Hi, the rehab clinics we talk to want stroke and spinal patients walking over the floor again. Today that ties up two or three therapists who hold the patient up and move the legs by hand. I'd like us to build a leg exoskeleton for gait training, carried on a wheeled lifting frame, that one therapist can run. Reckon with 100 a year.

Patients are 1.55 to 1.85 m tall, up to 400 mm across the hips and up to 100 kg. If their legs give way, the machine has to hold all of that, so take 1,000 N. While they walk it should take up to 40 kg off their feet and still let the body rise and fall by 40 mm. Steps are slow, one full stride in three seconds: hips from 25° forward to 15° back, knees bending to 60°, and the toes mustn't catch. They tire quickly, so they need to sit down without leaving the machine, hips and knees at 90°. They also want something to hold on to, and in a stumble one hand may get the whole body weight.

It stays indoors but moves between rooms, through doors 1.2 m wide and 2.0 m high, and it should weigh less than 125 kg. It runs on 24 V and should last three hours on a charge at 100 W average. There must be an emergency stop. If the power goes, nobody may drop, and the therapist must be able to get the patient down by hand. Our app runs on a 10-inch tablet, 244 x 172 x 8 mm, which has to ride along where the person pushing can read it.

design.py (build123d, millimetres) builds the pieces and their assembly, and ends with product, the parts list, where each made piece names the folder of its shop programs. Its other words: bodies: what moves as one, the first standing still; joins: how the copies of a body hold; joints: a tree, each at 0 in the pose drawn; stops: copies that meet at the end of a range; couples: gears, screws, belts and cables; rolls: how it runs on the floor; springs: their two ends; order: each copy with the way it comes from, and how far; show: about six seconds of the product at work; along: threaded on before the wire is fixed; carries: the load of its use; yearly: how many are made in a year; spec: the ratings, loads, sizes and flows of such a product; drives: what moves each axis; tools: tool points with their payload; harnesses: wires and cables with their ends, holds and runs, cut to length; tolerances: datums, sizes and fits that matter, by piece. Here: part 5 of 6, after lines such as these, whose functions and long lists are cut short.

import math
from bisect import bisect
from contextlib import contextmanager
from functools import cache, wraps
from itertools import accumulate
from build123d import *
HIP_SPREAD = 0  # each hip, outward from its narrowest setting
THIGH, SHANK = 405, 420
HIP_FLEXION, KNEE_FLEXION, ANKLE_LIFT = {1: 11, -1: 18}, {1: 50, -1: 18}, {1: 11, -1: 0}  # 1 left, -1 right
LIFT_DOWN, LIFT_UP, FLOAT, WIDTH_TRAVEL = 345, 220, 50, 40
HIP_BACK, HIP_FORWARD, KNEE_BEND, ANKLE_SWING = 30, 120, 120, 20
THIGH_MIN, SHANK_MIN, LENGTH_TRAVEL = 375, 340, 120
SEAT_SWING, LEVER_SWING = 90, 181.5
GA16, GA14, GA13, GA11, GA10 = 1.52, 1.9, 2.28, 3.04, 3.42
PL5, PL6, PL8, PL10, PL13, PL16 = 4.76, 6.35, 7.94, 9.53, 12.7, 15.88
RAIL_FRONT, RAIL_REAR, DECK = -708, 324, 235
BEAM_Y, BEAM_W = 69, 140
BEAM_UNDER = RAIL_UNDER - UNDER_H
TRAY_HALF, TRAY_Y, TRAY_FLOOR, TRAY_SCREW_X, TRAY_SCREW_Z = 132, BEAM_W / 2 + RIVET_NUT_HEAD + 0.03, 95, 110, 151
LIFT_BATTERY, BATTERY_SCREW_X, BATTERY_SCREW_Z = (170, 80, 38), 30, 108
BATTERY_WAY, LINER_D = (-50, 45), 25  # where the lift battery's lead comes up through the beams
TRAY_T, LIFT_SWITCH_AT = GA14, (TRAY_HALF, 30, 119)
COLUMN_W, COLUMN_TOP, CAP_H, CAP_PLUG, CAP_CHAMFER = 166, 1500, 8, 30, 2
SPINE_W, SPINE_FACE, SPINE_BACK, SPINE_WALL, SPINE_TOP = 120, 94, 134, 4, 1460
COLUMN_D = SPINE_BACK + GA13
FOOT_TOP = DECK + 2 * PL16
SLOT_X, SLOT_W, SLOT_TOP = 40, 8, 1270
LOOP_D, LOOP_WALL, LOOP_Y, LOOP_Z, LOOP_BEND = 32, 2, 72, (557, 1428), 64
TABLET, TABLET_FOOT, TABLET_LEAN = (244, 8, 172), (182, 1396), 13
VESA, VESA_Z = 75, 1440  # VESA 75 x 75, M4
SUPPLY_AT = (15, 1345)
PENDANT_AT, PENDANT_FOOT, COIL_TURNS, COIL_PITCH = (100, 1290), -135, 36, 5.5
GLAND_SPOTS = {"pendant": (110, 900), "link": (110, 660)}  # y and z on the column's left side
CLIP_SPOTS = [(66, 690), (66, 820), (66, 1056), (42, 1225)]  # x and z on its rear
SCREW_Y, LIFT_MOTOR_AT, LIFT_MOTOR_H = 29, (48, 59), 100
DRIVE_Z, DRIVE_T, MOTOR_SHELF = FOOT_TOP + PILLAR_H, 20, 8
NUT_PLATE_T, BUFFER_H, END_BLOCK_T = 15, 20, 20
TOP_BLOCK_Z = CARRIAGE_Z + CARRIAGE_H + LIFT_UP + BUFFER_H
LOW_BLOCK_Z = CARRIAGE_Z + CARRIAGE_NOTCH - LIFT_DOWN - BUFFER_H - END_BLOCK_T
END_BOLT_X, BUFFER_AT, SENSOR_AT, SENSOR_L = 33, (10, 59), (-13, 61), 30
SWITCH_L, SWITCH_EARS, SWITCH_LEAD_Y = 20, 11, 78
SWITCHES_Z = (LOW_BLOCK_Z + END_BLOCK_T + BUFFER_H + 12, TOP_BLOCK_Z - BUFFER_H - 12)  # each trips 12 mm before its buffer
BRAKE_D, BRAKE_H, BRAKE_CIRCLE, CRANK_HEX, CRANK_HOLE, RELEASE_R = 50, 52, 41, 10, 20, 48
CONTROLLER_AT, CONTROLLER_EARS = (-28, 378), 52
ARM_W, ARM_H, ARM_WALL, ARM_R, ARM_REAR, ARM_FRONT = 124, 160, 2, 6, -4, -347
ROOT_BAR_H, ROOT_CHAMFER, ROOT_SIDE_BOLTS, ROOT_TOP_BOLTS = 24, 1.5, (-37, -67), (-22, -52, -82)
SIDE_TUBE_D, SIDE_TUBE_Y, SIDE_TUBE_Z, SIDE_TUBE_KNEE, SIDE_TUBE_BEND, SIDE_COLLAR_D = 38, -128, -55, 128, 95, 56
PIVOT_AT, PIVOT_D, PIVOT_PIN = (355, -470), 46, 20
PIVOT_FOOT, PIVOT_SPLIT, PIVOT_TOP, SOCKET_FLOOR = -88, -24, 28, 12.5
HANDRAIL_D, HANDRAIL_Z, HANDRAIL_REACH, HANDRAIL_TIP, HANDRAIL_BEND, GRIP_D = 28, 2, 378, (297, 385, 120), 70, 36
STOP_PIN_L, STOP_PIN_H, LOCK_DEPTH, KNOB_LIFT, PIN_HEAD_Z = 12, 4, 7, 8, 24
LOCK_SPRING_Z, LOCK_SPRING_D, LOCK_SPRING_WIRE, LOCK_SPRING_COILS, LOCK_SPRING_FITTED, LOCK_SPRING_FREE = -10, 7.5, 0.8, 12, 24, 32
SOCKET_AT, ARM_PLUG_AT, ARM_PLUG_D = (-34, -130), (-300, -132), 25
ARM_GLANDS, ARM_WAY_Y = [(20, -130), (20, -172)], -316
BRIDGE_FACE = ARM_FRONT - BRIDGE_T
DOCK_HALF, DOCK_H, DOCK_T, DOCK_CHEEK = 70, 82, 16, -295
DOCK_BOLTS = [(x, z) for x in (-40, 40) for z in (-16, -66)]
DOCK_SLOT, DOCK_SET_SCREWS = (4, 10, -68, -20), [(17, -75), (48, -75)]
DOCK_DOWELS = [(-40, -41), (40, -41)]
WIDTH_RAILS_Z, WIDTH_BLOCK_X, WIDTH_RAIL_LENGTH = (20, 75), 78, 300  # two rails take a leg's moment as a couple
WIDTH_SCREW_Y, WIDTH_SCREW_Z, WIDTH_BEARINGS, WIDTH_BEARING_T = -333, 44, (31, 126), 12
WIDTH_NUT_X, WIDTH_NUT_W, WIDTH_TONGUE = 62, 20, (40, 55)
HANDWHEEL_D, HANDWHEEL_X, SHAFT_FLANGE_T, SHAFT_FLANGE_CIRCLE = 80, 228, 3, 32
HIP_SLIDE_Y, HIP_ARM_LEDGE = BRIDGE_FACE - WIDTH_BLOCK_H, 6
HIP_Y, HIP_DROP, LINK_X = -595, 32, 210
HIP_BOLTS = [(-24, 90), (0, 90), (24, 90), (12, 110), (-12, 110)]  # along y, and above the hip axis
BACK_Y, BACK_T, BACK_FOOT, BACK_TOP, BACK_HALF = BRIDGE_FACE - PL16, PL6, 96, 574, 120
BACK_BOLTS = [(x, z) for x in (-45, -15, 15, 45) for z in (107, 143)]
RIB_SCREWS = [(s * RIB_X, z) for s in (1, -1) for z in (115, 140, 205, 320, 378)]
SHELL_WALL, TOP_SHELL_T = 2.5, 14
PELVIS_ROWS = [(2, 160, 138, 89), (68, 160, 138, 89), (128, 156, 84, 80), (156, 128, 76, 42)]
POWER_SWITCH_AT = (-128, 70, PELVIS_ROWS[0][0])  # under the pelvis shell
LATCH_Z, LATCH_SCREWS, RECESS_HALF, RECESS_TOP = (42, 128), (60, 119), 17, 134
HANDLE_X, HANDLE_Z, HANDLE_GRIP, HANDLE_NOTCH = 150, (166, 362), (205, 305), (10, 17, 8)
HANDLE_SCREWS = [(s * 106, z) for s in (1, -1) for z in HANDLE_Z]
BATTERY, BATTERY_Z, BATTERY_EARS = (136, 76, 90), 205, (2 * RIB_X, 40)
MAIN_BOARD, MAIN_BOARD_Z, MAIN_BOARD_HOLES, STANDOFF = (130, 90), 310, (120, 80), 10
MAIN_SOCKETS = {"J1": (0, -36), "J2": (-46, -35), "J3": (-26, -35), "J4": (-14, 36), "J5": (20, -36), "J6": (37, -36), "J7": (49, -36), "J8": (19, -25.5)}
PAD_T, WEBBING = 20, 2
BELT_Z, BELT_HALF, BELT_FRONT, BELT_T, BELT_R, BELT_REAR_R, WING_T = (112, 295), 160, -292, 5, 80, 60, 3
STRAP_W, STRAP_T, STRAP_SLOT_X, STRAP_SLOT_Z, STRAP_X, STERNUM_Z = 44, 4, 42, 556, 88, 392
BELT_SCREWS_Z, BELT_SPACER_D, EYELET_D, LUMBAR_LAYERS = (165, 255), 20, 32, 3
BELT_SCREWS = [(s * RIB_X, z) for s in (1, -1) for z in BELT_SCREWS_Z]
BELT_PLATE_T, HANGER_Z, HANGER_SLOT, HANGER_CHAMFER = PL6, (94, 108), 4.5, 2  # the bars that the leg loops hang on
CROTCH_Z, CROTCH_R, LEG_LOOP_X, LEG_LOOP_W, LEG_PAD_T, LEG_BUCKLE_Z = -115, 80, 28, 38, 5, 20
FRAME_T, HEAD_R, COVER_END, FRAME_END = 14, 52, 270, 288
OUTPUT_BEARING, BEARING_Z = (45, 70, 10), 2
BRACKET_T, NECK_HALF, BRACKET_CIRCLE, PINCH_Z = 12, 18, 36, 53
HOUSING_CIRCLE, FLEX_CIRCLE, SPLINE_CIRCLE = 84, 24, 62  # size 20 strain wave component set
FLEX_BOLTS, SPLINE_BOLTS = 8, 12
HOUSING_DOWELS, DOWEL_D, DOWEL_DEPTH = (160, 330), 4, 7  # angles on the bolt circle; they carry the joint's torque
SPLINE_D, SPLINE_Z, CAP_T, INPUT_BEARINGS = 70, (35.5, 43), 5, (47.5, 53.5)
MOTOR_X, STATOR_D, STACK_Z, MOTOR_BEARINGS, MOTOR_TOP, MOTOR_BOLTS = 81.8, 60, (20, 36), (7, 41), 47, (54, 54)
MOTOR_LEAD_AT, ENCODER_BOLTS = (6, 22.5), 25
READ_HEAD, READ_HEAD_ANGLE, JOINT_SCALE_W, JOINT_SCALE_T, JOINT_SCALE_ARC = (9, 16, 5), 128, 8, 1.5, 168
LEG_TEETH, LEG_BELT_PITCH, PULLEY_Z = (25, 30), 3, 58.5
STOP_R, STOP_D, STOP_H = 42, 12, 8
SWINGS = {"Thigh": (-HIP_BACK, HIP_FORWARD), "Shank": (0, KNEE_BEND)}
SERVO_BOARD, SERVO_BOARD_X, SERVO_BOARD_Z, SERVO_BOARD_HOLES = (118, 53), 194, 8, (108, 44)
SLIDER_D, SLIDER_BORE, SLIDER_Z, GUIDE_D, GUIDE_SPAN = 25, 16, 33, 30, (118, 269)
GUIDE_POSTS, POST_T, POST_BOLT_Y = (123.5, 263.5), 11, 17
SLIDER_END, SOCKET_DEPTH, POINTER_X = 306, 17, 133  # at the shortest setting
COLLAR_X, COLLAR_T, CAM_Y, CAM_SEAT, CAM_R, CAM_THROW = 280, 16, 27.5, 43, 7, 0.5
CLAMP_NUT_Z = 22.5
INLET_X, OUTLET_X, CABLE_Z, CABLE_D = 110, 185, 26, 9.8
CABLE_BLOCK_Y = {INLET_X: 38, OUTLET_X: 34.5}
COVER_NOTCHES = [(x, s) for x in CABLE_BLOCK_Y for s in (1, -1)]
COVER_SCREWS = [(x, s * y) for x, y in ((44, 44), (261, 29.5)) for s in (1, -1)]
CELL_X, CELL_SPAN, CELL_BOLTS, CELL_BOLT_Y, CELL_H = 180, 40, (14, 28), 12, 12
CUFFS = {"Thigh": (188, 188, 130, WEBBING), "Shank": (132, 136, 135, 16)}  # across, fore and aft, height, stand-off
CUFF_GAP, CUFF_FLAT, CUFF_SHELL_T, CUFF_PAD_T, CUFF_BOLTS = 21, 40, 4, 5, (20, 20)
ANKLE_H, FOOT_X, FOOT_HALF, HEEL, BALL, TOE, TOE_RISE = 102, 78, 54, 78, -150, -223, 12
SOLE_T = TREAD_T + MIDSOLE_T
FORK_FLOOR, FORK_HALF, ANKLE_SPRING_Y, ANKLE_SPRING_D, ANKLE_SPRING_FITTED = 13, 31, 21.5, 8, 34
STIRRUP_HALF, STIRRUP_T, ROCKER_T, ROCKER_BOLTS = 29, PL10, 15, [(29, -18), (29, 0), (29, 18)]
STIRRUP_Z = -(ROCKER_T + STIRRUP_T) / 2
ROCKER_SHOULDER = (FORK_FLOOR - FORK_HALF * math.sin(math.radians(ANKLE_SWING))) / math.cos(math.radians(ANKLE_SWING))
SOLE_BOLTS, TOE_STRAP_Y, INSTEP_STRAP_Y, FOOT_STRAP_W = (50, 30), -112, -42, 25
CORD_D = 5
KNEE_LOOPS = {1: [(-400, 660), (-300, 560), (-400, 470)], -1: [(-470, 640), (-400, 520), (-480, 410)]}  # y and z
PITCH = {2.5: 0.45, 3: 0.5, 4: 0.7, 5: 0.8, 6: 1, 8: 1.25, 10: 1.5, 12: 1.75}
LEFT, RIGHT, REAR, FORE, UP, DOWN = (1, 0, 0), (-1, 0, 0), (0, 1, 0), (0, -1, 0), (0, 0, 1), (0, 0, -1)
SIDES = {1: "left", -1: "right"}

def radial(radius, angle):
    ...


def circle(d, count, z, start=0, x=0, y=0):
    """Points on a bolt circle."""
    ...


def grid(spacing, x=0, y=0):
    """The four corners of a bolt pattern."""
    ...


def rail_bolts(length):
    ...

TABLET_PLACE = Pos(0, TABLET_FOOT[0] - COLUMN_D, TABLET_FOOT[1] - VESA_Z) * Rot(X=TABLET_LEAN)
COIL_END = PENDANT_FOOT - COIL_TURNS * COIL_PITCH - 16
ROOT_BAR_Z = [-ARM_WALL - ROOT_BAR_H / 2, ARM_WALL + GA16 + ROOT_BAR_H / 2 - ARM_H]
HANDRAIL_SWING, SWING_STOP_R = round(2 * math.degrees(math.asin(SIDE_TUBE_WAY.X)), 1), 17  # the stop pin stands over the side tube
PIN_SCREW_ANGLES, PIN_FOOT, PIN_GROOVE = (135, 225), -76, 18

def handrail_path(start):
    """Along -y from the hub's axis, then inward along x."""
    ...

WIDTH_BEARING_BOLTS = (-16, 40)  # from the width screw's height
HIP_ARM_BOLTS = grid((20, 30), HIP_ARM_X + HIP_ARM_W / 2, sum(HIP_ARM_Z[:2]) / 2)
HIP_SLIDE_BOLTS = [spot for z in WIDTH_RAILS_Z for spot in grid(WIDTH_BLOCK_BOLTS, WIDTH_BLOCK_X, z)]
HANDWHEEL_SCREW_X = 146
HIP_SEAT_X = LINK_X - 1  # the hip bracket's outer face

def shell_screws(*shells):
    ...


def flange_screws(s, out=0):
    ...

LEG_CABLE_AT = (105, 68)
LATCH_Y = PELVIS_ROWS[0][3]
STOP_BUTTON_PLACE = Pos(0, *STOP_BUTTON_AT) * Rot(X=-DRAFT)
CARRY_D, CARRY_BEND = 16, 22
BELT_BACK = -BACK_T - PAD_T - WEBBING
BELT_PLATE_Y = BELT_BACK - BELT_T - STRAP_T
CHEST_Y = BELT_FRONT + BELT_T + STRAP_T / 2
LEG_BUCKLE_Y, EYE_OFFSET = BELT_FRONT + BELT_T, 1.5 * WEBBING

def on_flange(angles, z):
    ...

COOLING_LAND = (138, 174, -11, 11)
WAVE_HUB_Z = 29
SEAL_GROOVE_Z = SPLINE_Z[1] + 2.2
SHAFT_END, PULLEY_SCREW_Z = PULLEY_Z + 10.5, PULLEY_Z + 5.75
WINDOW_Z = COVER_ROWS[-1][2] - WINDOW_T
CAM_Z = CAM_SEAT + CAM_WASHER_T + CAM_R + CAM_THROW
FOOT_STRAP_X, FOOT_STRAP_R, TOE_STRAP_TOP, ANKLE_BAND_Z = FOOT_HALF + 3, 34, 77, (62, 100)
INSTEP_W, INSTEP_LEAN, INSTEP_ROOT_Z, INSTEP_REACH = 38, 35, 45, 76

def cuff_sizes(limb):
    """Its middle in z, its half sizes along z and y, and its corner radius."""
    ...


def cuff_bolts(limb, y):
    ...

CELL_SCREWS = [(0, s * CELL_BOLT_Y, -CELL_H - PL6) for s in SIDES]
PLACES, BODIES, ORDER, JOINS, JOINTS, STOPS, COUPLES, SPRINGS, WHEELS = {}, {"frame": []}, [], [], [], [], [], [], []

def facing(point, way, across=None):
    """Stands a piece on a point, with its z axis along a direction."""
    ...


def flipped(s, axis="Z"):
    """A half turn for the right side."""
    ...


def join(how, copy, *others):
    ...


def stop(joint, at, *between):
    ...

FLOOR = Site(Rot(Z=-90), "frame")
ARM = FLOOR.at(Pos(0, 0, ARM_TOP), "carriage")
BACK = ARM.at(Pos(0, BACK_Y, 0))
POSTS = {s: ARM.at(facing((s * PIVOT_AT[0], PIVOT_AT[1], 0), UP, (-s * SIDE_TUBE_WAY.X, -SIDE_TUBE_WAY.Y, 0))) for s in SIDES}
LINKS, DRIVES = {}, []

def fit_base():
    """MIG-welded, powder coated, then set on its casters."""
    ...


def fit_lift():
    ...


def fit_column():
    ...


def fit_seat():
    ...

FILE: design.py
def fit_arm():
    stop_pins = {}
    for z in ROOT_BAR_Z:
        bar = ARM.put("Root bar", Pos(0, 0, z), FORE, 120)
    join("glue", ARM.put("Root shim", Pos(0, 0, ROOT_BAR_Z[1] - ROOT_BAR_H / 2), DOWN), bar)
    for s in SIDES:
        ARM.screws("Cap", 8, 20, [(s * (SLOT_X + PL6 / 2), y, z) for y in ROOT_SIDE_BOLTS for z in ROOT_BAR_Z], (-s, 0, 0))
    with ARM.group("arm", FORE, 140):
        tube = ARM.put("Arm tube", Pos(0, 0, -ARM_H / 2))
        for s, post in POSTS.items():
            collar = join("weld", ARM.put("Side tube collar", facing((s * ARM_W / 2, SIDE_TUBE_Y, SIDE_TUBE_Z), (s, 0, 0)), (s, 0, 0)), tube)
            branch = join("weld", ARM.put("Side tube", Pos(0, SIDE_TUBE_Y, SIDE_TUBE_Z) * flipped(s, "Y"), (s, 0, 0), 80), collar)
            socket = join("weld", post.put("Handrail post", come=RIGHT), branch)
            stop_pins[s] = join("press", post.put("Swing stop", Pos(SWING_STOP_R, 0, PIVOT_SPLIT + STOP_PIN_H - STOP_PIN_L)), socket)
        join("weld", "Side tube-1", "Side tube-2")
        end = join("weld", ARM.put("Arm end plate", Pos(0, ARM_FRONT, 0), FORE), tube)
        socket = ARM.at(Pos(-ARM_W / 2, *SOCKET_AT))
        inlet = socket.put("Charging socket", come=RIGHT)
        socket.screws("Button", 3, 10, [(-3, s * 10, s * 12) for s in SIDES], LEFT)
        socket.step([socket.copy("Lock nut M3", facing((ARM_WALL, s * 10, s * 12), LEFT)) for s in SIDES], LEFT, 15)
        join("press", socket.put("Socket cap", come=RIGHT), inlet)
        ARM.step([ARM.copy("Cable gland", facing((x, y, -ARM_H), DOWN)) for x, y in ARM_GLANDS], DOWN)
        ARM.step([ARM.copy("Gland nut", Pos(x, y, ARM_WALL - ARM_H)) for x, y in ARM_GLANDS], UP, 15)
        join("press", ARM.put("Arm plug", facing((ARM_W / 2, *ARM_PLUG_AT), LEFT), LEFT, 20), tube)
        join("snap", ARM.put("Grommet", Pos(0, ARM_WAY_Y, 0), UP, 20), tube)
    for z, way in ((0, DOWN), (-ARM_H, UP)):
        ARM.screws("Button", 8, 25, [(0, y, z) for y in ROOT_TOP_BOLTS], way)
    for x, z in DOCK_DOWELS:
        join("press", ARM.put("Dock dowel", facing((x, ARM_FRONT + PL8 + 0.5, z), FORE), FORE), end)
    return stop_pins


def hip_site(s):
    return ARM.at(Pos(s * HIP_SPREAD, 0, 0), f"{SIDES[s]} hip arm")


def fit_pelvis():
    with ARM.group("pelvis", FORE):
        bridge = ARM.put("Pelvis bridge", Pos(0, BRIDGE_FACE, 0))
        for z in WIDTH_RAILS_Z:
            ARM.put("Width rail", facing((0, BRIDGE_FACE, z), FORE, UP), FORE)
            ARM.screws("Cap", 4, 20, [(x, BRIDGE_FACE - 9.7, z) for x in rail_bolts(WIDTH_RAIL_LENGTH)], REAR)
        for s, side in SIDES.items():
            hip, out, wheel = hip_site(s), (s, 0, 0), f"{side} handwheel"
            hip.step([hip.copy("Width block", facing((s * WIDTH_BLOCK_X, BRIDGE_FACE, z), FORE, UP)) for z in WIDTH_RAILS_Z], out, 130)
            with hip.group(f"{side} hip arm", FORE):
                hip.put(f"{side.title()} hip arm", Pos(0, HIP_Y, 0))
                hip.put("Hip bracket", facing((s * LINK_X, HIP_Y, -HIP_DROP), out, DOWN), (-s, 0, 0))
                hip.screws("Cap", 6, 20, [(s * (HIP_SEAT_X - BRACKET_T), HIP_Y + y, z - HIP_DROP) for y, z in HIP_BOLTS], out)
                hip.put(f"{side.title()} hip slide", Pos(0, HIP_SLIDE_Y, 0), REAR)
                hip.screws("Cap", 6, 20, [(s * x, HIP_SLIDE_Y - 7, z) for x, z in HIP_ARM_BOLTS], FORE)
            hip.screws("Cap", 4, 16, [(s * x, HIP_SLIDE_Y - 11.5, z) for x, z in HIP_SLIDE_BOLTS], REAR)
            axis = ARM.at(facing((0, WIDTH_SCREW_Y, WIDTH_SCREW_Z), out, DOWN), wheel)
            with hip.group(f"{side} width screw", REAR):
                nut = hip.put("Width nut", Pos(s * WIDTH_NUT_X, WIDTH_SCREW_Y, WIDTH_SCREW_Z))
                screw = axis.put("Width screw", travel=70)
                for x, k in zip(WIDTH_BEARINGS, (-s, s)):
                    ARM.put("Width bearing", Pos(s * x, WIDTH_SCREW_Y, WIDTH_SCREW_Z), (k, 0, 0), 40)
            ARM.screws("Cap", 4, 30, [(s * x, WIDTH_SCREW_Y + 9, WIDTH_SCREW_Z + z) for x in WIDTH_BEARINGS for z in WIDTH_BEARING_BOLTS], FORE)
            hip.screws("Cap", 6, 20, [(s * WIDTH_NUT_X, HIP_SLIDE_Y - 9.5, sum(WIDTH_TONGUE) / 2)], REAR)
            ARM.joint(f"{side} width", "slide", hip.body, (s * WIDTH_BLOCK_X, BRIDGE_FACE, WIDTH_RAILS_Z[1]), out, (-HIP_SPREAD, WIDTH_TRAVEL - HIP_SPREAD))
            per_degree = PITCH[12] / 360
            ARM.joint(wheel, "hinge", wheel, (0, WIDTH_SCREW_Y, WIDTH_SCREW_Z), (-s, 0, 0), (-HIP_SPREAD / per_degree, (WIDTH_TRAVEL - HIP_SPREAD) / per_degree))
            COUPLES.append({"follows": f"{side} width", "drive": wheel, "ratio": per_degree, "between": [nut, screw]})
            for end in (-HIP_SPREAD, WIDTH_TRAVEL - HIP_SPREAD):
                stop(f"{side} width", end, nut, bridge)
    ARM.put("Dock", Pos(0, BRIDGE_FACE, 0), FORE, 100)
    ARM.screws("Cap", 8, 30, [(x, BRIDGE_FACE - 8, z) for x, z in DOCK_BOLTS], REAR)
    for s in SIDES:  # they steady the dock's cheeks on the arm
        ARM.screws("Set", 5, 8, [(s * DOCK_HALF, BRIDGE_FACE + y, z) for y, z in DOCK_SET_SCREWS], (-s, 0, 0))


def fit_shell(name, *latch):
    with BACK.group(f"{name} shell", REAR, 130):
        shell = BACK.put(f"{name.title()} shell")
        BACK.inserts(shell, [(x, 0, z) for x, z in shell_screws(name)], REAR)
        for z in latch:
            BACK.inserts(shell, [(0, LATCH_Y, z)], FORE)
        if name == "pelvis":
            switch = BACK.at(facing(POWER_SWITCH_AT, DOWN))
            switch.put("Power switch")
            switch.put("Panel nut", Pos(0, 0, -10), DOWN, 20)
            for s in SIDES:
                BACK.inserts(shell, flange_screws(s), (-s, 0, 0))
        if name == "pack":
            for side in SIDES.values():
                join("glue", BACK.put(f"{side.title()} light lens", come=REAR), shell)
        if name == "top":
            button = BACK.at(STOP_BUTTON_PLACE)
            button.step([button.copy("Emergency stop body"), button.copy("Emergency stop button")])
            button.put("Panel nut", Pos(0, 0, -8), DOWN)
    BACK.screws("Button", 3, 12, [(x, -BACK_T, z) for x, z in shell_screws(name)], REAR)

def fit_back_unit():
    with BACK.group("back plate", UP):
        BACK.put("Back plate")
        BACK.put("Back frame", come=REAR)
        BACK.screws("Countersunk", 6, 20, [(x, -BACK_T, z) for x, z in RIB_SCREWS], REAR)
        for s, side in SIDES.items():
            with BACK.group(f"{side} carry handle", REAR):
                handle = BACK.put("Carry handle", Pos(0, CARRY_D / 2, 0) * flipped(s))
                join("press", BACK.put("Carry grip", Pos(s * HANDLE_X, CARRY_D / 2, HANDLE_GRIP[0]), along=handle), handle)
        BACK.screws("Button", 6, 20, [(x, -BACK_T, z) for x, z in HANDLE_SCREWS], REAR)
    BACK.screws("Cap", 6, 35, [(x, -BACK_T, z) for x, z in BACK_BOLTS], REAR)
    BACK.put("Battery", Pos(0, 0, BATTERY_Z), REAR)
    BACK.screws("Button", 4, 10, [(x, PL16 + 3.5, z) for x, z in grid(BATTERY_EARS, y=BATTERY_Z)], FORE)
    spots = grid(MAIN_BOARD_HOLES, y=MAIN_BOARD_Z)
    BACK.step([BACK.copy("Standoff", facing((x, 0, z), REAR)) for x, z in spots], REAR)
    BACK.put("Main board", facing((0, STANDOFF, MAIN_BOARD_Z), REAR, RIGHT), REAR)
    BACK.screws("Button", 3, 6, [(x, STANDOFF + 1.6, z) for x, z in spots], FORE)
    fit_shell("pelvis", LATCH_SCREWS[0])
    for s, side in SIDES.items():
        axis = ARM.at(facing((0, WIDTH_SCREW_Y, WIDTH_SCREW_Z), (s, 0, 0), DOWN), f"{side} handwheel")
        axis.put("Handwheel shaft")
        axis.screws("Set", 4, 4, [(7.2, 0, HANDWHEEL_SCREW_X)], RIGHT)
        axis.put("Shaft flange", Pos(0, 0, PELVIS_ROWS[0][1]), travel=90, body=ARM.body)
        BACK.screws("Button", 3, 8, flange_screws(s, SHAFT_FLANGE_T), (-s, 0, 0))
        axis.put("Handwheel", Pos(0, 0, HANDWHEEL_X))
        axis.screws("Set", 4, 4, [(9, 0, HANDWHEEL_X - 13)], RIGHT)


def close_back_unit():
    """Once the hip cables are plugged in."""
    fit_shell("pack", LATCH_SCREWS[1])
    fit_shell("top")
    BACK.put("Latch plate", Pos(0, LATCH_Y, 0), REAR)
    BACK.screws("Button", 3, 8, [(0, LATCH_Y + GA11, z) for z in LATCH_SCREWS], FORE, travel=50)


def build_drive(link, above, joint, stud_angle):
    """One leg drive on the bench. The hub and the flexspline belong to the link above."""
    wave, rotor, kit = f"{joint} input", f"{joint} rotor", {}
    frame = kit["frame"] = link.put("Link frame")
    inner, _ = link.bearing("Output bearing", Pos(0, 0, BEARING_Z), above.body)
    join("press", above.put("Output hub"), inner)
    kit["reducer"] = link.put("Reducer housing")
    link.screws("Cap", 4, 12, circle(HOUSING_CIRCLE, 4, FRAME_T + 5), DOWN)
    for dowel in link.step([link.copy("Housing dowel", Pos(*spot)) for spot in on_flange(HOUSING_DOWELS, FRAME_T - DOWEL_DEPTH)]):
        join("press", dowel, frame)
    kit["sensor angle"] = -math.copysign(READ_HEAD_ANGLE, stud_angle)
    kit["sensor"] = join("glue", link.put("Joint sensor", Rot(Z=kit["sensor angle"]) * Pos(STOP_R, 0, 0), DOWN, 20), frame)
    flexspline = above.put("Flexspline")
    above.screws("Cap", 5, 16, circle(FLEX_CIRCLE, FLEX_BOLTS, FRAME_T + 3), DOWN)
    link.put("Circular spline")
    with link.group(f"{joint} input"):
        cap = link.put("Input cap")
        lower = link.bearing("Bearing 688", Pos(0, 0, INPUT_BEARINGS[0]), wave, DOWN)
        join("press", link.put("Lip seal", Pos(0, 0, SPLINE_Z[1] + 0.3), DOWN), cap)
        shaft = link.put("Input shaft", come=DOWN, body=wave)  # a tube through the empty upper seat backs the inner ring
        upper = link.bearing("Bearing 688", Pos(0, 0, INPUT_BEARINGS[1]), wave, UP)  # pressed by both rings at once
        for inner, outer in (lower, upper):
            join("press", inner, shaft)
            join("press", outer, cap)
        generator = link.put("Wave generator", come=DOWN, body=wave)
        link.screws("Set", 3, 5, [(9.5, 0, WAVE_HUB_Z + 3)], RIGHT, wave)
        link.put("Cap seal", Pos(0, 0, SEAL_GROOVE_Z))
    link.screws("Cap", 3, 20, circle(SPLINE_CIRCLE, SPLINE_BOLTS, SPLINE_Z[1] + CAP_T), DOWN)
    motor = link.at(Pos(MOTOR_X, 0, 0))
    with motor.group(f"{joint} motor"):
        housing = kit["motor"] = motor.put("Motor housing")
        kit["stator"] = join("glue", motor.put("Stator", come=DOWN), housing)
        with motor.group(f"{joint} rotor", DOWN):
            shaft = motor.put("Rotor shaft", body=rotor)
            magnets = join("glue", motor.put("Rotor", body=rotor), shaft)
            rings = [motor.bearing("Bearing 688", Pos(0, 0, z), rotor, way) for z, way in zip(MOTOR_BEARINGS, (DOWN, UP))]
        shield = join("press", motor.put("Motor shield", come=DOWN), housing)
    for (inner, outer), seat in zip(rings, (shield, housing)):
        join("press", inner, shaft)
        join("press", outer, seat)
    motor.screws("Cap", 3, 10, [(x, y, FRAME_T + 4) for x, y in grid(MOTOR_BOLTS)], DOWN)
    kit["encoder"], disc = motor.step([motor.copy("Encoder", Pos(0, 0, MOTOR_TOP)), motor.copy("Encoder disc", Pos(0, 0, MOTOR_TOP + 0.5), rotor)])
    join("glue", disc, shaft)  # retaining compound
    motor.screws("Button", 3, 12, circle(ENCODER_BOLTS, 2, MOTOR_TOP + 8, 90), DOWN)
    pulleys = []
    for site, name, body in ((motor, "Motor pulley", rotor), (link, "Input pulley", wave))[::-1]:
        pulleys.insert(0, site.put(name, Pos(0, 0, PULLEY_Z), body=body))
        site.screws("Set", 3, 5, [(8.5, 0, PULLEY_SCREW_Z)], RIGHT, body, 20)
    loop_of_belt = link.put("Drive belt", Pos(0, 0, PULLEY_SCREW_Z - 3), in_place="wound")
    kit["stud"] = link.put("Stop stud", facing((*radial(STOP_R, stud_angle), 0), DOWN), DOWN)
    join("glue", link.put("Thermal pad", Pos(sum(COOLING_LAND[:2]) / 2, 0, SERVO_BOARD_Z - 1)), frame)
    kit["board"] = link.put("Servo board", Pos(SERVO_BOARD_X, 0, SERVO_BOARD_Z))
    *_, kit["wired after"] = link.screws("Button", 3, 8, [(x, y, SERVO_BOARD_Z + 1.6) for x, y in grid(SERVO_BOARD_HOLES, SERVO_BOARD_X)], DOWN)
    with link.group(f"{joint} guide"):
        kit["guide"] = link.put("Guide tube", ALONG_LINK)
        for x, way in zip(GUIDE_POSTS, (RIGHT, LEFT)):
            join("glue", link.put("Guide post", Pos(x, 0, 0), way), kit["guide"])
    link.screws("Cap", 5, 16, [(x, s * POST_BOLT_Y, 5.5) for x in GUIDE_POSTS for s in SIDES], UP)
    axis = Vector(link.way(UP)).dot(Vector(JOINTS[-1]["axis"]))
    link.joint(wave, "hinge", wave, (0, 0, 0), (0, 0, axis))
    motor.joint(rotor, "hinge", rotor, (0, 0, 0), (0, 0, axis))
    COUPLES.append({"follows": wave, "drive": joint, "ratio": 100, "between": [generator, flexspline], "unit": True})
    COUPLES.append({"follows": rotor, "drive": wave, "between": pulleys, "belt": loop_of_belt})
    DRIVES.append({"joint": joint, "by": [kit["stator"], magnets], "rated": 40, "peak": 70, "speed": 170})
    return kit


ALONG_LINK = facing((0, 0, SLIDER_Z), LEFT, DOWN)


def fit_link(s, limb, above, bracket, length):
    """Hangs a thigh or a shank on its bracket; gives the axes of its slider, with the origin on the next joint."""
    side, thigh = SIDES[s], limb == "Thigh"
    name, joint = f"{side} {limb.lower()}", f"{side} {'hip' if thigh else 'knee'}"
    turn, bent = (-s, HIP_FLEXION[s]) if thigh else (s, KNEE_FLEXION[s])
    ends = SWINGS[limb]
    link = above.at(Rot(Z=turn * bent), name)
    # Beyond the swing of a step, a thigh needs its handrail swung out
    clear = {"after": {f"{side} knob": KNOB_LIFT, f"{side} handrail": s * HANDRAIL_SWING, f"{side} knee": -KNEE_FLEXION[s], "lift": 120}} if thigh else {}
    above.joint(joint, "hinge", name, (0, 0, 0), (0, 0, turn), [a - bent for a in ends], **clear)
    cuff_x = CELL_X + CELL_SPAN * (1 if thigh else -1)
    join("glue", above.put("Joint scale", travel=20), bracket)
    with link.group(name, UP, 40):
        kit = LINKS[s, limb] = build_drive(link, above, joint, -turn * sum(ends) / 2)
        collar = link.at(Pos(COLLAR_X, 0, 0) * flipped(s))
        cam = collar.at(Pos(0, CAM_Y, CAM_Z))
        with collar.group(f"{name} clamp"):
            clamp = collar.put("Clamp collar")
            washer = collar.put("Cam washer", Pos(0, CAM_Y, CAM_SEAT))
            with cam.group(f"{name} lever", UP, 40):
                lever = cam.put("Cam lever", body=f"{name} lever")
                cam.put("Eye bolt", come=DOWN)
                join("press", cam.put("Lever pin", facing((-COLLAR_T / 2, 0, 0), LEFT), LEFT, body=f"{name} lever"), lever)
            collar.put("Lock nut M5", facing((0, CAM_Y, CLAMP_NUT_Z), DOWN, LEFT), DOWN, 20)  # sets the clamp's force
        collar.screws("Cap", 5, 16, [(0, k * POST_BOLT_Y, 5.5) for k in SIDES], UP)
        for n, (x, k) in enumerate(COVER_NOTCHES, 1):
            gland = link.at(Pos(x, k * CABLE_BLOCK_Y[x], FRAME_T) * flipped(k))
            with gland.group(f"{name} cable block {n}"):
                kit[x, k] = gland.put("Cable block" if x == INLET_X or thigh and k == s else "Notch blank")
                gland.inserts(kit[x, k], [(0, -1.5, 0)], UP)
                if x == INLET_X and k != s:
                    join("snap", gland.put("Blanking plug", facing((0, 5, CABLE_Z - FRAME_T), REAR), REAR), kit[x, k])
            gland.screws("Cap", 3, 16, [(0, -1.5, 3.2 - FRAME_T)], UP)
        kit["cell"] = link.put("Cuff load cell", Pos(CELL_X, 0, 0) * flipped(1 if thigh else -1), DOWN)
        link.screws("Cap", 5, 16, [(x, y, 1 - CELL_H) for x, y in grid(CELL_BOLTS, CELL_X)], UP)
    above.screws("Cap", 5, 20, circle(BRACKET_CIRCLE, FLEX_BOLTS, 4.2 - BRACKET_T, 22.5), UP, travel=90)
    for angle in ends:
        stop(joint, angle - bent, kit["stud"], bracket)
    out = length - (THIGH_MIN if thigh else SHANK_MIN)
    cam.joint(f"{name} lever", "hinge", f"{name} lever", (0, 0, 0), RIGHT, (0, LEVER_SWING), holds_by=[lever, washer])
    stop(f"{name} lever", 0, lever, clamp)
    stop(f"{name} lever", LEVER_SWING, lever, washer)
    slider = f"Slider-{len(PLACES.get('Slider', [])) + 1}"
    link.joint(f"{name} length", "slide", f"{name} slider", (COLLAR_X, 0, SLIDER_Z), LEFT, (-out, LENGTH_TRAVEL - out), after={f"{name} lever": 90, "lift": 120}, holds_by=[clamp, slider])
    kit.update(site=link, out=out, name=name, cuff=link.at(Pos(cuff_x, 0, 0) * flipped(s if thigh else -s)))
    return link.at(Pos(length, 0, 0), f"{name} slider")


def fit_slider(kit, end, how, pin_z):
    """Sets the slider into its bracket or fork, and pins it."""
    slide = kit["site"].at(Pos(kit["out"], 0, 0), f"{kit['name']} slider")
    middle = SLIDER_END - SOCKET_DEPTH / 2
    join(how, slide.put("Slider", ALONG_LINK, RIGHT), end)
    join("press", slide.put("Spring pin", Pos(middle, 0, pin_z), DOWN), end)
    if how == "clamp":
        slide.screws("Cap", 6, 25, [(middle, NECK_HALF - 8, PINCH_Z)], FORE)


def fit_pointer(kit):
    pointer, = kit["site"].screws("Cap", 4, 6, [(POINTER_X + kit["out"], 0, SLIDER_Z + 12)], DOWN, f"{kit['name']} slider")
    for end in (-kit["out"], LENGTH_TRAVEL - kit["out"]):
        stop(f"{kit['name']} length", end, pointer, kit["guide"])


def fit_strap_pair(site, strap, clasp, *hosts):
    """Two straps, each sewn to its host, meet in a buckle: one is sewn to it, and the other is threaded through."""
    straps = [join("sew", site.put(strap, flipped(s), in_place="threaded"), host) for s, host in zip(SIDES, hosts)]
    join("sew", site.put(clasp, along=straps[0]), straps[0])
    return straps


def fit_leg(s):
    side = SIDES[s]
    hip = hip_site(s).at(facing((s * LINK_X, HIP_Y, -HIP_DROP), (s, 0, 0), DOWN))
    knee = fit_link(s, "Thigh", hip, f"Hip bracket-{1 + (s < 0)}", THIGH)
    with knee.group(f"{side} knee bracket", LEFT, 190):
        bracket = knee.put("Knee bracket")
        fit_slider(LINKS[s, "Thigh"], bracket, "clamp", SLIDER_Z - 20)
    fit_pointer(LINKS[s, "Thigh"])
    ankle = fit_link(s, "Shank", knee, bracket, SHANK).at(Pos(0, 0, SLIDER_Z))
    foot = ankle.at(Rot(Z=-s * ANKLE_LIFT[s]), f"{side} foot")
    sole = foot.at(Plane((ANKLE_H, 0, -SLIDER_Z - FOOT_X), x_dir=(0, 0, s), z_dir=RIGHT).location)
    with ankle.group(f"{side} ankle", LEFT, 190):
        fork = ankle.put("Ankle fork")
        fit_slider(LINKS[s, "Shank"], fork, "press", SLIDER_Z - 16)
        for k in SIDES:
            tilt = math.radians(s * ANKLE_LIFT[s])
            shoulder = (k * ANKLE_SPRING_Y * math.sin(tilt) - ROCKER_SHOULDER - abs(math.sin(tilt)) * ANKLE_SPRING_D / 2) / math.cos(tilt)
            seat = (shoulder - ANKLE_SPRING_FITTED, k * ANKLE_SPRING_Y, 0)
            ankle.screws("Set", 12, 10, [(seat[0] - 10, *seat[1:])], LEFT, travel=22)
            spring = ankle.put("Ankle spring", facing(seat, LEFT), LEFT)
            # The rod that is unloaded lifts off its screw, and doesn't stretch
            SPRINGS.append({"copy": spring, "from": [ankle.body, ankle.point(*seat)], "to": [foot.body, ankle.point(shoulder, k * ANKLE_SPRING_Y, 0)]})
        with foot.group(f"{side} foot", LEFT):
            rocker = foot.put("Ankle rocker")
            join("press", foot.put("Ankle bush", Pos(0, 0, -ROCKER_T / 2)), rocker)
            foot.put("Stirrup", come=DOWN)
            foot.screws("Button", 6, 20, [(x, y, STIRRUP_Z - STIRRUP_T / 2) for x, y in ROCKER_BOLTS], UP)
            plate = sole.put("Footplate")
            sole.screws("Countersunk", 4, 12, [(x, y, SOLE_T + PL5) for x, y in grid(SOLE_BOLTS)], DOWN)
            midsole = [join("glue", sole.put(name, come=DOWN), plate) for name in ("Heel sole", "Mid sole", "Toe sole")]
            toe = sole.at(Pos(0, TOE_STRAP_Y, TOE_STRAP_TOP))
            strap = join("glue", toe.put("Toe strap", in_place="wound"), plate)
            join("sew", toe.put("Small buckle", along=strap), strap)
            sides = join("glue", sole.put("Side strap", Pos(0, INSTEP_STRAP_Y, 0), DOWN, 130), plate)
            join("glue", sole.put("Tread", come=DOWN), *midsole)
            heel = join("glue", sole.put("Heel strap"), plate)
            join("sew", sole.put("Ankle band"), sides, heel)
            instep = sole.at(Pos(0, INSTEP_STRAP_Y, INSTEP_ROOT_Z) * Rot(X=INSTEP_LEAN) * Pos(0, 0, INSTEP_REACH))
            sewn, _ = fit_strap_pair(instep, "Instep strap", "Instep buckle", sides, sides)
            join("sew", instep.put("Instep pad", come=DOWN, travel=10), sewn)
        join("press", ankle.put("Ankle pin", Pos(0, 0, -16)), fork)
    fit_pointer(LINKS[s, "Shank"])
    ankle.joint(f"{side} ankle", "hinge", foot.body, (0, 0, 0), (0, 0, -s), [k * ANKLE_SWING - ANKLE_LIFT[s] for k in (-1, 1)], after={"lift": 120})
    for k in (-1, 1):
        stop(f"{side} ankle", k * ANKLE_SWING - ANKLE_LIFT[s], rocker, fork)


def close_leg(s):
    """Covers and cuffs, once the cables lie."""
    for limb in CUFFS:
        kit = LINKS[s, limb]
        link, cuff = kit["site"], kit["cuff"]
        lid = link.at(Pos(0, 0, FRAME_T))
        with lid.group(f"{kit['name']} cover", UP, 70):
            cover = lid.put("Link cover")
            lid.inserts(cover, [(x, y, 0) for x, y in COVER_SCREWS], UP)
            join("glue", lid.put("Scale window", Pos(0, 0, WINDOW_Z)), cover)
        link.screws("Cap", 3, 16, [(x, y, 3.2) for x, y in COVER_SCREWS], UP, travel=90)
        middle, _, deep, _ = cuff_sizes(limb)
        cuff.put(f"{limb} cuff bracket", come=DOWN, travel=20)
        cuff.screws("Countersunk", 5, 16, CELL_SCREWS, UP)
        if limb == "Shank":
            cuff.put("Shank cuff spacer", come=FORE)
        with cuff.group(f"{kit['name']} cuff", FORE, 120):
            shell = cuff.put(f"{limb} cuff shell")
            front = cuff.at(facing((0, CUFF_SHELL_T - WEBBING - deep, middle), FORE, UP))
            strap = front.put(f"{limb} cuff strap", in_place="wound")
        cuff.screws("Countersunk", 4, 12 if limb == "Thigh" else 25, cuff_bolts(limb, deep - CUFF_SHELL_T), REAR, travel=80)
        pad = join("glue", cuff.put(f"{limb} cuff pad", in_place="wound"), shell)  # a liner, on hook-and-loop tape
        join("sew", strap, pad)
        join("sew", front.put("Buckle", along=strap), strap)


def fit_harness():
    pad = join("glue", BACK.put("Back pad", come=FORE), "Back plate-1")  # hook-and-loop tape: the edges of pad and cover peel back for the shells' screws
    cover = join("glue", BACK.put("Back pad cover", come=FORE), pad, "Back plate-1")
    with BACK.group("belt", FORE, 120):  # sewn on the bench
        chest, waist = BACK.put("Chest belt"), BACK.at(Pos(0, 0, sum(BELT_Z) / 2))
        for eyelet in BACK.step([BACK.copy("Belt eyelet", facing((x, BELT_BACK - BELT_T / 2, z), FORE)) for x, z in BELT_SCREWS], FORE, 20):
            join("crimp", eyelet, chest)
        wings = [join("sew", waist.put("Belt wing", flipped(s, "Y"), (s, 0, 0)), chest) for s in SIDES]
        fit_strap_pair(waist.at(facing((0, BELT_FRONT - WING_T - WEBBING, 0), FORE, LEFT)), "Belt strap", "Buckle", *wings)
        layer = BACK.put("Belt plate", Pos(0, BELT_PLATE_Y, 0), UP, 210)
        for s in SIDES:
            hung = BACK.at(Pos(s * LEG_LOOP_X, 0, 0))
            front = hung.at(facing((0, LEG_BUCKLE_Y, LEG_BUCKLE_Z), FORE, UP))
            leg_loop = hung.put("Leg loop", in_place="threaded")  # led round the bar, and stitched to itself
            join("sew", hung.put("Eye lining", Pos(0, BELT_PLATE_Y, 0), along=leg_loop), leg_loop)
            join("sew", hung.put("Leg loop pad", in_place="wound"), leg_loop)
            tab = join("sew", front.put("Leg loop tab", in_place="threaded"), chest)
            front.put("Sling buckle", along=tab)
        BACK.step([BACK.copy("Belt spacer", facing((x, -BACK_T, z), FORE)) for x, z in BELT_SCREWS], REAR, 40)
    join("sew", chest, cover)
    BACK.screws("Countersunk", 8, 60, [(x, BELT_PLATE_Y - BELT_PLATE_T, z) for x, z in BELT_SCREWS], REAR)
    straps = [join("sew", BACK.put(f"{side.title()} shoulder strap", in_place="threaded"), chest) for side in SIDES.values()]  # sewn behind, set by ladder locks in front
    for k in range(LUMBAR_LAYERS):  # hook-and-loop tape, which the patient only presses
        layer = join("glue", BACK.put("Lumbar pad", Pos(0, BELT_PLATE_Y - BELT_PLATE_T - k * PAD_T, 0), path=[(0, -60, 0), (0, 0, 190), (280, 0, 0)]), layer)
    fit_strap_pair(BACK.at(facing((0, CHEST_Y - STRAP_T / 2 - WEBBING, STERNUM_Z), FORE, LEFT)), "Sternum strap", "Small buckle", *straps)


def fit_handrails(stop_pins):
    x, y, z = HANDRAIL_TIP
    for s, side in SIDES.items():
        post = ARM.at(Pos(s * PIVOT_AT[0], PIVOT_AT[1], 0))
        swing = post.at(body=f"{side} handrail")
        rail = swing.at(Pos(0, 0, HANDRAIL_Z) * Rot(Y=-math.degrees(math.atan2(z, -s * x))))
        _, bend, tip = (Vector(c) for c in handrail_path(0))
        name = f"{side} knob"
        bolt = swing.put("Lock pin", Pos(SWING_STOP_R, 0, 0), body=name)
        spring = swing.put("Lock spring", Pos(SWING_STOP_R, 0, LOCK_SPRING_Z))
        SPRINGS.append({"copy": spring, "from": [name, swing.point(SWING_STOP_R, 0, LOCK_SPRING_Z)], "to": [swing.body, swing.point(SWING_STOP_R, 0, LOCK_SPRING_Z + LOCK_SPRING_FITTED)]})
        with swing.group(f"{side} handrail"):
            hub = swing.put("Handrail hub")
            ferrule = join("weld", rail.put("Handrail ferrule", facing((0, -SOCKET_FLOOR, 0), FORE), FORE), hub)
            tube = join("weld", rail.put("Handrail", come=FORE), ferrule)
            join("press", rail.put("Handrail grip", along=tube), tube)
            join("press", rail.put("Handrail plug", facing(tip, tip - bend), tuple((tip - bend).normalized())), tube)
        POSTS[s].put("Handrail pin", travel=120)
        for a in PIN_SCREW_ANGLES:
            POSTS[s].screws("Set", 8, 12, [(*radial(PIN_GROOVE / 2 + 12, a), SIDE_TUBE_Z)], (*radial(-1, a), 0))
        knob = join("press", swing.put("Lock knob", Pos(0, 0, PIVOT_TOP), body=name), bolt)
        post.joint(swing.body, "hinge", swing.body, (0, 0, 0), UP, sorted((0, s * HANDRAIL_SWING)), after={name: KNOB_LIFT}, holds_by=[bolt, f"Handrail post-{1 + (s < 0)}"])
        swing.joint(name, "slide", name, (SWING_STOP_R, 0, 0), UP, (0, KNOB_LIFT))
        stop(name, 0, knob, hub)
        stop(name, KNOB_LIFT, bolt, hub)
        for angle in (0, s * HANDRAIL_SWING):
            stop(swing.body, angle, hub, stop_pins[s])


fit_base()
fit_lift()
fit_column()
fit_seat()
SWING_STOPS = fit_arm()
fit_pelvis()
fit_back_unit()
for hand in SIDES:
    fit_leg(hand)
for hand in SIDES:
    close_leg(hand)
close_back_unit()
fit_harness()
fit_handrails(SWING_STOPS)
join("rests", FLOOR.put("Storage bin", Pos(-245, 116, DECK), REAR, 300), "Cross beam-1", "Side rail-2")


# ======================================================================== Wiring
# Rails   PACK      back unit battery, 24 V, 30 A fuse on the main board
#         +24V      PACK through the stop relay and a 15 A fuse a leg, 12.5 A: main board > hip board > knee board; pre-charged through a switch of its own
#         +24V_AUX  PACK through a 3 A fuse (FUSED) and the power switch: stop circuit, tablet supply (1.2 A), step-down to 5 V and 3.3 V (0.5 A)
#         +12V, +3V3 on each servo board, from +24V, 0.1 A: gate drivers, controller, encoder, load cell
#         LIFT      battery under the base, 24 V, 20 A slow fuse in the pack; the switch on the tray turns its output off
#         CHARGE    socket on the arm, 29.4 V 3 A from a mains charger outside; the main board senses it and keeps the relay open
#                   to PACK, up to all 3 A, through a 7 A diode and a 5 A fuse of its own; to the lift's 1.5 A charger through a 2.5 A fuse (LIFT_CHARGE)
# Loads   hip and knee motors, 6.3 A    bridge on the link's servo board, J5     three leads
#         motor encoders                servo board J6                           five twisted wires; they count turns without power
#         joint sensors                 servo board J6                           three twisted wires; absolute, and compared with the motor's encoder
#         cuff load cells               bridge amplifier, servo board J7         four twisted wires
#         lift motor, 17 A              lift controller                          three leads
#         lift encoder                  lift controller's encoder input
#         double screw brake, 0.7 A     lift controller's brake output; it drops at rest, and when float sensor and encoder disagree
#         limit switches, float sensor, pendant    lift controller's inputs
#         stop button                   main board J4: one contact drops the leg relay, the other opens the lift's safe stop loop, which the lift feeds itself
#         power switch                  main board J8: off, it drops the relay; the pendant works on, as it does with PACK flat
#         CAN                           in both leg cables and the lift link; the tablet and the trigger are wireless

HARNESSES = []
ENCODER_WIRES = [("+3V3", "red"), ("GND", "black"), ("ENC_TX", "white"), ("ENC_RX", "green"), ("ENC_FAULT", "yellow")]
JOINT_WIRES = [("+3V3", "red"), ("GND", "black"), ("JOINT", "blue")]
CELL_WIRES = [("+3V3", "red"), ("CELL_P", "green"), ("CELL_N", "white"), ("GND", "black")]
PHASE_WIRES = [("MOTOR_U", "yellow"), ("MOTOR_V", "green"), ("MOTOR_W", "blue")]


def socket(board, ref, **more):
    return {"board": board, "ref": ref, **more}


def end(site, copy, by, at, out, row=None, **more):
    return {"on": copy, "by": by, "at": site.point(*at), "out": site.way(out), **({"row": site.way(row)} if row else {}), **more}


def hold(site, by, at, along, **more):
    return {"by": by, "at": site.point(*at), "along": site.way(along), **more}


def led(site, *points):
    return [site.point(*p) for p in points]


def pin_to_pin(wires, size, amps, first=1):
    return [[net, f"a.{k}", f"b.{k}", f"{size} {colour}", amps] for k, (net, colour) in enumerate(wires, first)]


def harness(name, after, a, b, runs, wires=(), cables=(), **holds):
    HARNESSES.append({"name": name, "after": after, "ends": {"a": a, "b": b}, "holds": holds, "runs": runs, "wires": list(wires), "cables": list(cables)})


def covered(cover, *via):
    return {"via": list(via), "cover": cover}


def can_pair(high, low):
    return {"kind": "2x0.14 twisted pair robot cable", "d": 2, "from": "a", "to": "b", "cores": [["CANH", high, high, "white", 0.05], ["CANL", low, low, "blue", 0.05]]}


def on_battery(x, off=2.8, after="Main board-1"):
    return hold(BACK, "tape", (x, BATTERY[1] + off, BATTERY_Z), DOWN, on="Battery-1", after=after)


def wire_drive(kit):
    link, board, name, after = kit["site"], kit["board"], kit["name"].capitalize(), kit["wired after"]
    x, y = MOTOR_X + MOTOR_LEAD_AT[0], MOTOR_LEAD_AT[1]
    harness(f"{name} motor", after, end(link, kit["stator"], "lead", (x, y, STACK_Z[1] + 4), UP, REAR, pitch=2.4), socket(board, "J5", fitted_in_place=True, amps=8.5),
            [["a", 95, *led(link, (x + 10, y, 55), (118, 22, 49), (145, 21, 44)), "b"]], pin_to_pin(PHASE_WIRES, "AWG20 silicone", 6.3))
    angle = kit["sensor angle"]
    way_round = [(*radial(41, a), 30) for a in ((160, 200, 240) if angle > 0 else (260,))]
    harness(f"{name} encoder", after, end(link, kit["encoder"], "JST GH 5", (MOTOR_X + 19, -10, MOTOR_TOP + 4), LEFT, REAR, fitted_in_place=True), socket(board, "J6", fitted_in_place=True),
            [covered("twisted", "a", 80, *led(link, (114, -18, 49), (126, -21, 47), (150, -21, 38)), "b"),
             covered("sleeve", "c", 135 if angle > 0 else 60, *led(link, *on_flange([angle], 20), *way_round), "t"),
             covered("twisted", "t", 76, "u", 92, *led(link, (105, -28, 40), (126, -26, 42), (148, -24, 36)), "b")],
            [*pin_to_pin(ENCODER_WIRES, "AWG28 PTFE", 0.05), *([net, f"c.{k}", f"b.{5 + k}", f"AWG28 PTFE {colour}", 0.03] for k, (net, colour) in enumerate(JOINT_WIRES, 1))],
            t=hold(link, "tape", (*radial(39.2, -75), 30), (*radial(1, 15), 0), on=kit["reducer"]), u=hold(link, "tape", (MOTOR_X, -33.7, 36), LEFT, on=kit["motor"]))
    HARNESSES[-1]["ends"]["c"] = end(link, kit["sensor"], "lead", (*radial(STOP_R, angle), READ_HEAD[2] - 0.5), UP, LEFT, pitch=0.9)
    harness(f"{name} load cell", kit["cell"], end(link, kit["cell"], "lead", (CELL_X, 0, 0), UP, REAR, pitch=0.9), socket(board, "J7"),
            [covered("twisted", "a", 85, *led(link, (CELL_X + 5, -2, 14.5), (210, -9, 15), (226, -13, 19), (230, -19, 26)), "b")], pin_to_pin(CELL_WIRES, "AWG28 PTFE", 0.01))


def leg_cable(name, after, a, b, first, second, before, loop_length, loop_points, behind, amps, supply="+24V", **holds):
    """Supply and bus in a corrugated conduit, which a rib holds at each end of the loop."""
    wires = [[net, f"a.{k}", f"b.{k}", f"AWG18 silicone {colour}", amps / 2] for net, pins, colour in ((supply, (1, 4), "red"), ("GND", (2, 5), "black")) for k in pins]
    a, b = ({**plug, "fitted_in_place": True, "amps": 7} for plug in (a, b))
    harness(name, after, a, b, [covered("ties", "a", *before, "c1"), covered("conduit 7", "c1", loop_length, *loop_points, "c2"), ["c2", *behind, "b"]], wires, [can_pair("3", "6")], c1=first, c2=second, **holds)


def wire_leg(s):
    thigh, shank, side = LINKS[s, "Thigh"], LINKS[s, "Shank"], SIDES[s].title()
    inlet, outlet = ("J1", "J3") if s > 0 else ("J2", "J4")

    def grip(kit, x, way):
        return hold(kit["site"], kit[x, s], (x, s * CABLE_BLOCK_Y[x], CABLE_Z), (0, s * way, 0))

    def inside(kit):
        return [85, *led(kit["site"], (120, s * 28, 28), (148, s * 30, 33), (164, s * 24, 41))]

    wire_drive(thigh)
    wire_drive(shank)
    ref, (x, y) = "J2" if s > 0 else "J3", LEG_CABLE_AT
    leg_cable(f"{side} hip cable", f"Slider-{2 - s}", socket("Main board-1", ref, keyed="the legs' plugs may be swapped: each drive has its own bus address"), socket(thigh["board"], inlet),
              hold(BACK, "Pelvis shell-1", (s * x, y, 8), DOWN), grip(thigh, INLET_X, -1),
              [120, *led(BACK, (-MAIN_SOCKETS[ref][0], 74, 266)), "t", 195 if s > 0 else 210, *led(BACK, (s * 45, 60, 140), (s * 70, 66, 100)), "u", 60],
              590, [*led(BACK, (s * 135, 78, -110), (s * 205, 20, -215)), *led(thigh["site"], (INLET_X + 15, s * 140, CABLE_Z - 5))], inside(thigh), 12.5, f"{side.upper()}_24V>+24V",
              t=on_battery(46 if s > 0 else 18, 4, f"Slider-{2 - s}"), u=hold(BACK, "tape", (s * 95, LATCH_Y - SHELL_WALL - 4, 62), DOWN, on="Pelvis shell-1"))
    leg_cable(f"{side} knee cable", f"Slider-{3 - s}", socket(thigh["board"], outlet, keyed="inlet and outlet are wired alike"), socket(shank["board"], inlet), grip(thigh, OUTLET_X, 1), grip(shank, INLET_X, -1),
              [60, *led(thigh["site"], (208, s * 21, 41), (193, s * 20, 32))],
              600, led(FLOOR, *((s * (LINK_X + CABLE_Z), b, c) for b, c in KNEE_LOOPS[s])), inside(shank), 6.3)


def wire_back_unit():
    board = after = "Main board-1"
    harness("Battery lead", after, end(BACK, "Battery-1", "lead", (0, BATTERY[1], BATTERY_Z + 25), REAR, LEFT, pitch=7), socket(board, "J1"),
            [["a", 120, *led(BACK, (0, 102, 252), (0, 76, 274)), "b"]], pin_to_pin([("GND", "black"), ("PACK", "red")], "AWG12 silicone", 26))
    harness("Stop button", after, end(BACK.at(STOP_BUTTON_PLACE), "Emergency stop body-1", "solder", (0, 0, -28), DOWN, LEFT, pitch=3, after="Panel nut-3"), socket(board, "J4"),
            [covered("ties", "a", 190, *led(BACK, (5, 75, 300), (14, 45, 325)), "b")], pin_to_pin([("+24V_AUX", "red"), ("COIL", "orange"), ("LIFT_LOOP", "violet"), ("LIFT_STOP", "yellow")], "AWG22", 0.1))
    x, y, _ = POWER_SWITCH_AT
    harness("Power switch lead", "@pelvis shell", socket(board, "J8"), end(BACK.at(facing(POWER_SWITCH_AT, DOWN, LEFT)), "Power switch-2", "solder", (0, 0, -24), DOWN, LEFT, pitch=5, after="Panel nut-2"),
            [covered("twisted", "a", 135, *led(BACK, (-55, 55, 272), (-71, 42, 245)), "t", 205, *led(BACK, (-76, 38, 135), (-100, 56, 92), (x + 4, y, 55)), "b")],
            pin_to_pin([("FUSED", "red"), ("+24V_AUX", "orange")], "AWG22", 2), t=hold(BACK, "tape", (-BATTERY[0] / 2 - 2, 38, BATTERY_Z), DOWN, on="Battery-1"))
    harness("Charging lead", "Charging socket-1", socket(board, "J6", after=after), end(ARM, "Charging socket-1", "solder", (3 - ARM_W / 2, *SOCKET_AT), LEFT, UP, pitch=5),
            [covered("twisted", "a", *down_the_arm("J6", -5, 590), *led(ARM, (-45, -150, -120), (-51, -70, -122)), "b")], [["CHARGE", "a.1", "b.1", "AWG20 red", 3], ["GND", "a.3", "b.2", "AWG20 black", 3]],
            p=on_battery(-MAIN_SOCKETS["J6"][0]))


def down_the_arm(ref, x, length):
    """From the main board, behind the battery and into the arm."""
    return [120, *led(BACK, (-MAIN_SOCKETS[ref][0], 72, 266)), "p", length, *led(BACK, (2 * x - 20, 60, 125)), *led(ARM, (x, ARM_WAY_Y, 20), (x, ARM_WAY_Y, -25), (2 * x, -260, -95))]

def wire_column():
    half, spine, after = COLUMN_W / 2, SPINE_W / 2, "Screw brake-1"
    face = SPINE_FACE - 26

    def port(by, x, z, **more):
        return end(FLOOR, "Lift controller-1", by, (CONTROLLER_AT[0] + x, face, CONTROLLER_AT[1] + z), FORE, LEFT, **more)

    def in_shell(y, z):
        return hold(FLOOR, "tape", (half - GA13 - 2.5, y, z), DOWN, on="Column shell-1")

    def motor(z, pitch):
        return end(FLOOR, "Lift motor-1", "lead", (LIFT_MOTOR_AT[0] - 30, 51, CONTROLLER_AT[1] + z), RIGHT, UP, pitch=pitch)

    x, y = BATTERY_WAY
    harness("Lift battery lead", after, end(FLOOR, "Lift battery-1", "lead", (x, BEAM_Y + TRAY_Y - LIFT_BATTERY[1], 110), FORE, LEFT, pitch=4), port("XT60 2", -20, -32),
            [covered("sleeve", "a", 280, *led(FLOOR, (x, y, BEAM_UNDER), (x, y, FOOT_TOP), (x, 32, 320)), "b")], pin_to_pin([("LIFT_GND", "black"), ("LIFT", "red")], "AWG14 silicone", 17))
    harness("Lift motor leads", after, motor(-10, 3.6), port("MR60 3", 2, -14), [["a", 53, *led(FLOOR, (-18, 44, 366)), "b"]], pin_to_pin([(f"LIFT_{net}", colour) for net, colour in PHASE_WIRES], "AWG16 silicone", 17))
    harness("Lift encoder", after, motor(8, 1), port("JST GH 5", 16, 4), [covered("twisted", "a", 38, "b")], pin_to_pin(ENCODER_WIRES, "AWG28 PTFE", 0.05))
    harness("Lift switch lead", "Panel nut-1", end(FLOOR, "Lift battery-1", "lead", (60, BEAM_Y + TRAY_Y - LIFT_BATTERY[1], LIFT_SWITCH_AT[2]), FORE, UP, pitch=2),
            end(FLOOR.at(facing(LIFT_SWITCH_AT, LEFT, UP)), "Power switch-1", "solder", (0, 0, -24), DOWN, LEFT, pitch=5), [covered("twisted", "a", 65, "b")], pin_to_pin([("LIFT_WAKE", "red"), ("LIFT_ON", "orange")], "AWG24", 0.01))

    def limit_lead(k, way):
        return end(FLOOR, f"Limit switch-{k + 1}", "lead", (0, SWITCH_LEAD_Y, SWITCHES_Z[k] + way[2] * SWITCH_L / 2), way, LEFT, pitch=1.3)

    def sensor_wires(start, signal, first):
        return [[net, f"{start}.{k + 1}", f"b.{first + k}", f"AWG26 {colour}", 0.03] for k, (net, colour) in enumerate((("SENSORS", "brown"), (signal, "black"), ("LIFT_GND", "blue")))]

    harness("Low limit switch", after, limit_lead(0, DOWN), port("JST PH 3", -9, 32, fitted_in_place=True),
            [covered("twisted", "a", 115, *led(FLOOR, (0, SWITCH_LEAD_Y, LOW_BLOCK_Z - 2), (-14, 58, 428)), "b")], sensor_wires("a", "LOW_LIMIT", 1))
    top = TOP_BLOCK_Z + END_BLOCK_T
    harness("Column top", after, limit_lead(1, UP), port("JST PH 8", -18, 16, fitted_in_place=True),
            [covered("twisted", "a", 120, *led(FLOOR, (-16, SWITCH_LEAD_Y + 4, TOP_BLOCK_Z - 7), (-58, 88, TOP_BLOCK_Z - 4), (-64, 104, TOP_BLOCK_Z - 4)), "t0"),
             covered("twisted", "c", 150, *led(FLOOR, (-34, 72, top + 30), (-65, 94, top + 10)), "t0"), covered("twisted", "d", 135, *led(FLOOR, (-42, 66, top + 14), (-66, 92, top)), "t0"),
             covered("ties", *(v for n in range(6) for v in (f"t{n}", 151)), "t6", 125, *led(FLOOR, (-68, 56, 410)), "b")],
            [*sensor_wires("a", "TOP_LIMIT", 1), *sensor_wires("c", "HEIGHT", 4), ["SCREW_BRAKE", "d.1", "b.7", "AWG26 red", 0.7], ["LIFT_GND", "d.2", "b.8", "AWG26 blue", 0.7]],
            **{f"t{n}": hold(FLOOR, "tape", (-spine - 2.5, 112, 1370 - 150 * n), DOWN, on="Spine-1") for n in range(7)})
    x, y = radial(BRAKE_D / 2, 140)
    HARNESSES[-1]["ends"].update(c=end(FLOOR, "Float sensor-1", "lead", (*SENSOR_AT, TOP_BLOCK_Z + SENSOR_L), UP, LEFT, pitch=1.3),
                                 d=end(FLOOR, "Screw brake-1", "lead", (x, SCREW_Y + y, top + BRAKE_H / 4), (*radial(1, 140), 0), UP, pitch=1.5))

    def gland(name, k):
        return hold(FLOOR, f"Cable gland-{k}", (half + 12, *GLAND_SPOTS[name]), RIGHT)

    def arm_gland(k):
        return hold(ARM, f"Cable gland-{3 + k}", (*ARM_GLANDS[k], -ARM_H - 12), DOWN)

    def to_controller(y, down, across):
        return ["t", down, *led(FLOOR, (71, y + 24, 424)), "m", across, "b"]

    def on_motor(y):
        return hold(FLOOR, "tape", (28, y, DRIVE_Z + MOTOR_SHELF + LIFT_MOTOR_H + 2.3), RIGHT, on="Lift motor-1", after="@column shell")

    y, z = PENDANT_AT
    harness("Pendant cord", "Cable gland-1", end(FLOOR, "Pendant coil-1", "lead", (half + 22, y, z + COIL_END), DOWN, REAR, pitch=1.8), port("JST XH 3", 20, 32, fitted_in_place=True, after="@column shell"),
            [covered("light grey sleeve", "a", 190, *led(FLOOR, (half + 30, 84, 905), (half + 58, 85, 868), (half + 65, 108, 890)), "g"), covered("twisted", "g", 110, *led(FLOOR, (67, 116, 888)), "s", 328, *led(FLOOR, (69, 124, LOOP_Z[0])), *to_controller(62, 148, 55))],
            pin_to_pin([("SENSORS", "brown"), ("RAISE", "white"), ("LOWER", "green")], "AWG22 silicone", 0.02), g=gland("pendant", 1), s=in_shell(124, 820), t=in_shell(124, 500), m=on_motor(62))
    harness("Lift link", "Cable gland-2", socket("Main board-1", "J5", fitted_in_place=True, after="Main board-1"), port("JST XH 6", 16, 18, fitted_in_place=True, after="@column shell"),
            [covered("ties", "a", *down_the_arm("J5", 5, 465), "c"), covered("sleeve", "c", 600, *led(FLOOR, (45, -120, 600), (125, -30, 540), (165, 85, 620)), "g"), ["g", 192, *led(FLOOR, (66, 108, 645), (68, 108, LOOP_Z[0])), *to_controller(52, 140, 60)]],
            pin_to_pin([("GND", "black"), ("LIFT_CHARGE", "red")], "AWG22 silicone", 1.5, 3) + pin_to_pin([("LIFT_STOP", "yellow"), ("LIFT_LOOP", "violet")], "AWG26 silicone", 0.02, 5), [can_pair("1", "2")],
            c=arm_gland(1), g=gland("link", 2), t=in_shell(108, 500), m=on_motor(52), p=on_battery(-MAIN_SOCKETS["J5"][0]))
    clips = {f"k{n}": hold(FLOOR, f"Cable clip-{n}", (x, COLUMN_D + 6, z), UP, after="@arm") for n, (x, z) in enumerate(CLIP_SPOTS, 1)}
    x, z = SUPPLY_AT
    harness("Tablet supply lead", "Grommet-1", socket("Main board-1", "J7", fitted_in_place=True, after="Main board-1"), end(FLOOR, "Tablet supply-1", "barrel", (x + 15, COLUMN_D + 14, z - 25), DOWN, after="@arm"),
            [["a", *down_the_arm("J7", 0, 515), "c", 770, *led(FLOOR, (45, -80, 570), (120, 35, 470), (105, 150, 530)), "k1", 135, "k2", 245, "k3", 180, "k4", 75, "b"]],
            cables=[{"kind": "2x0.25 robot cable", "d": CORD_D, "from": "a", "to": "b", "cores": [["+24V_AUX", "1", "1", "red", 1.2], ["GND", "2", "2", "black", 1.2]]}], c=arm_gland(0), p=on_battery(-MAIN_SOCKETS["J7"][0]), **clips)
    tablet = FLOOR.at(Pos(0, COLUMN_D, VESA_Z) * TABLET_PLACE)
    harness("Tablet cord", "Tablet-1", end(FLOOR, "Tablet supply-1", "USB-C", (x - 34, COLUMN_D + 18, z), RIGHT, UP), end(tablet, "Tablet-1", "USB-C", (-TABLET[0] / 2, 3.5, 104), RIGHT, UP),
            [["a", 330, *led(FLOOR, (-130, 165, 1370), (-180, 165, 1450)), "b"]], cables=[{"kind": "white USB cable", "d": 3.5, "from": "a", "to": "b", "amps": 2}])


for hand in SIDES:
    wire_leg(hand)
wire_back_unit()
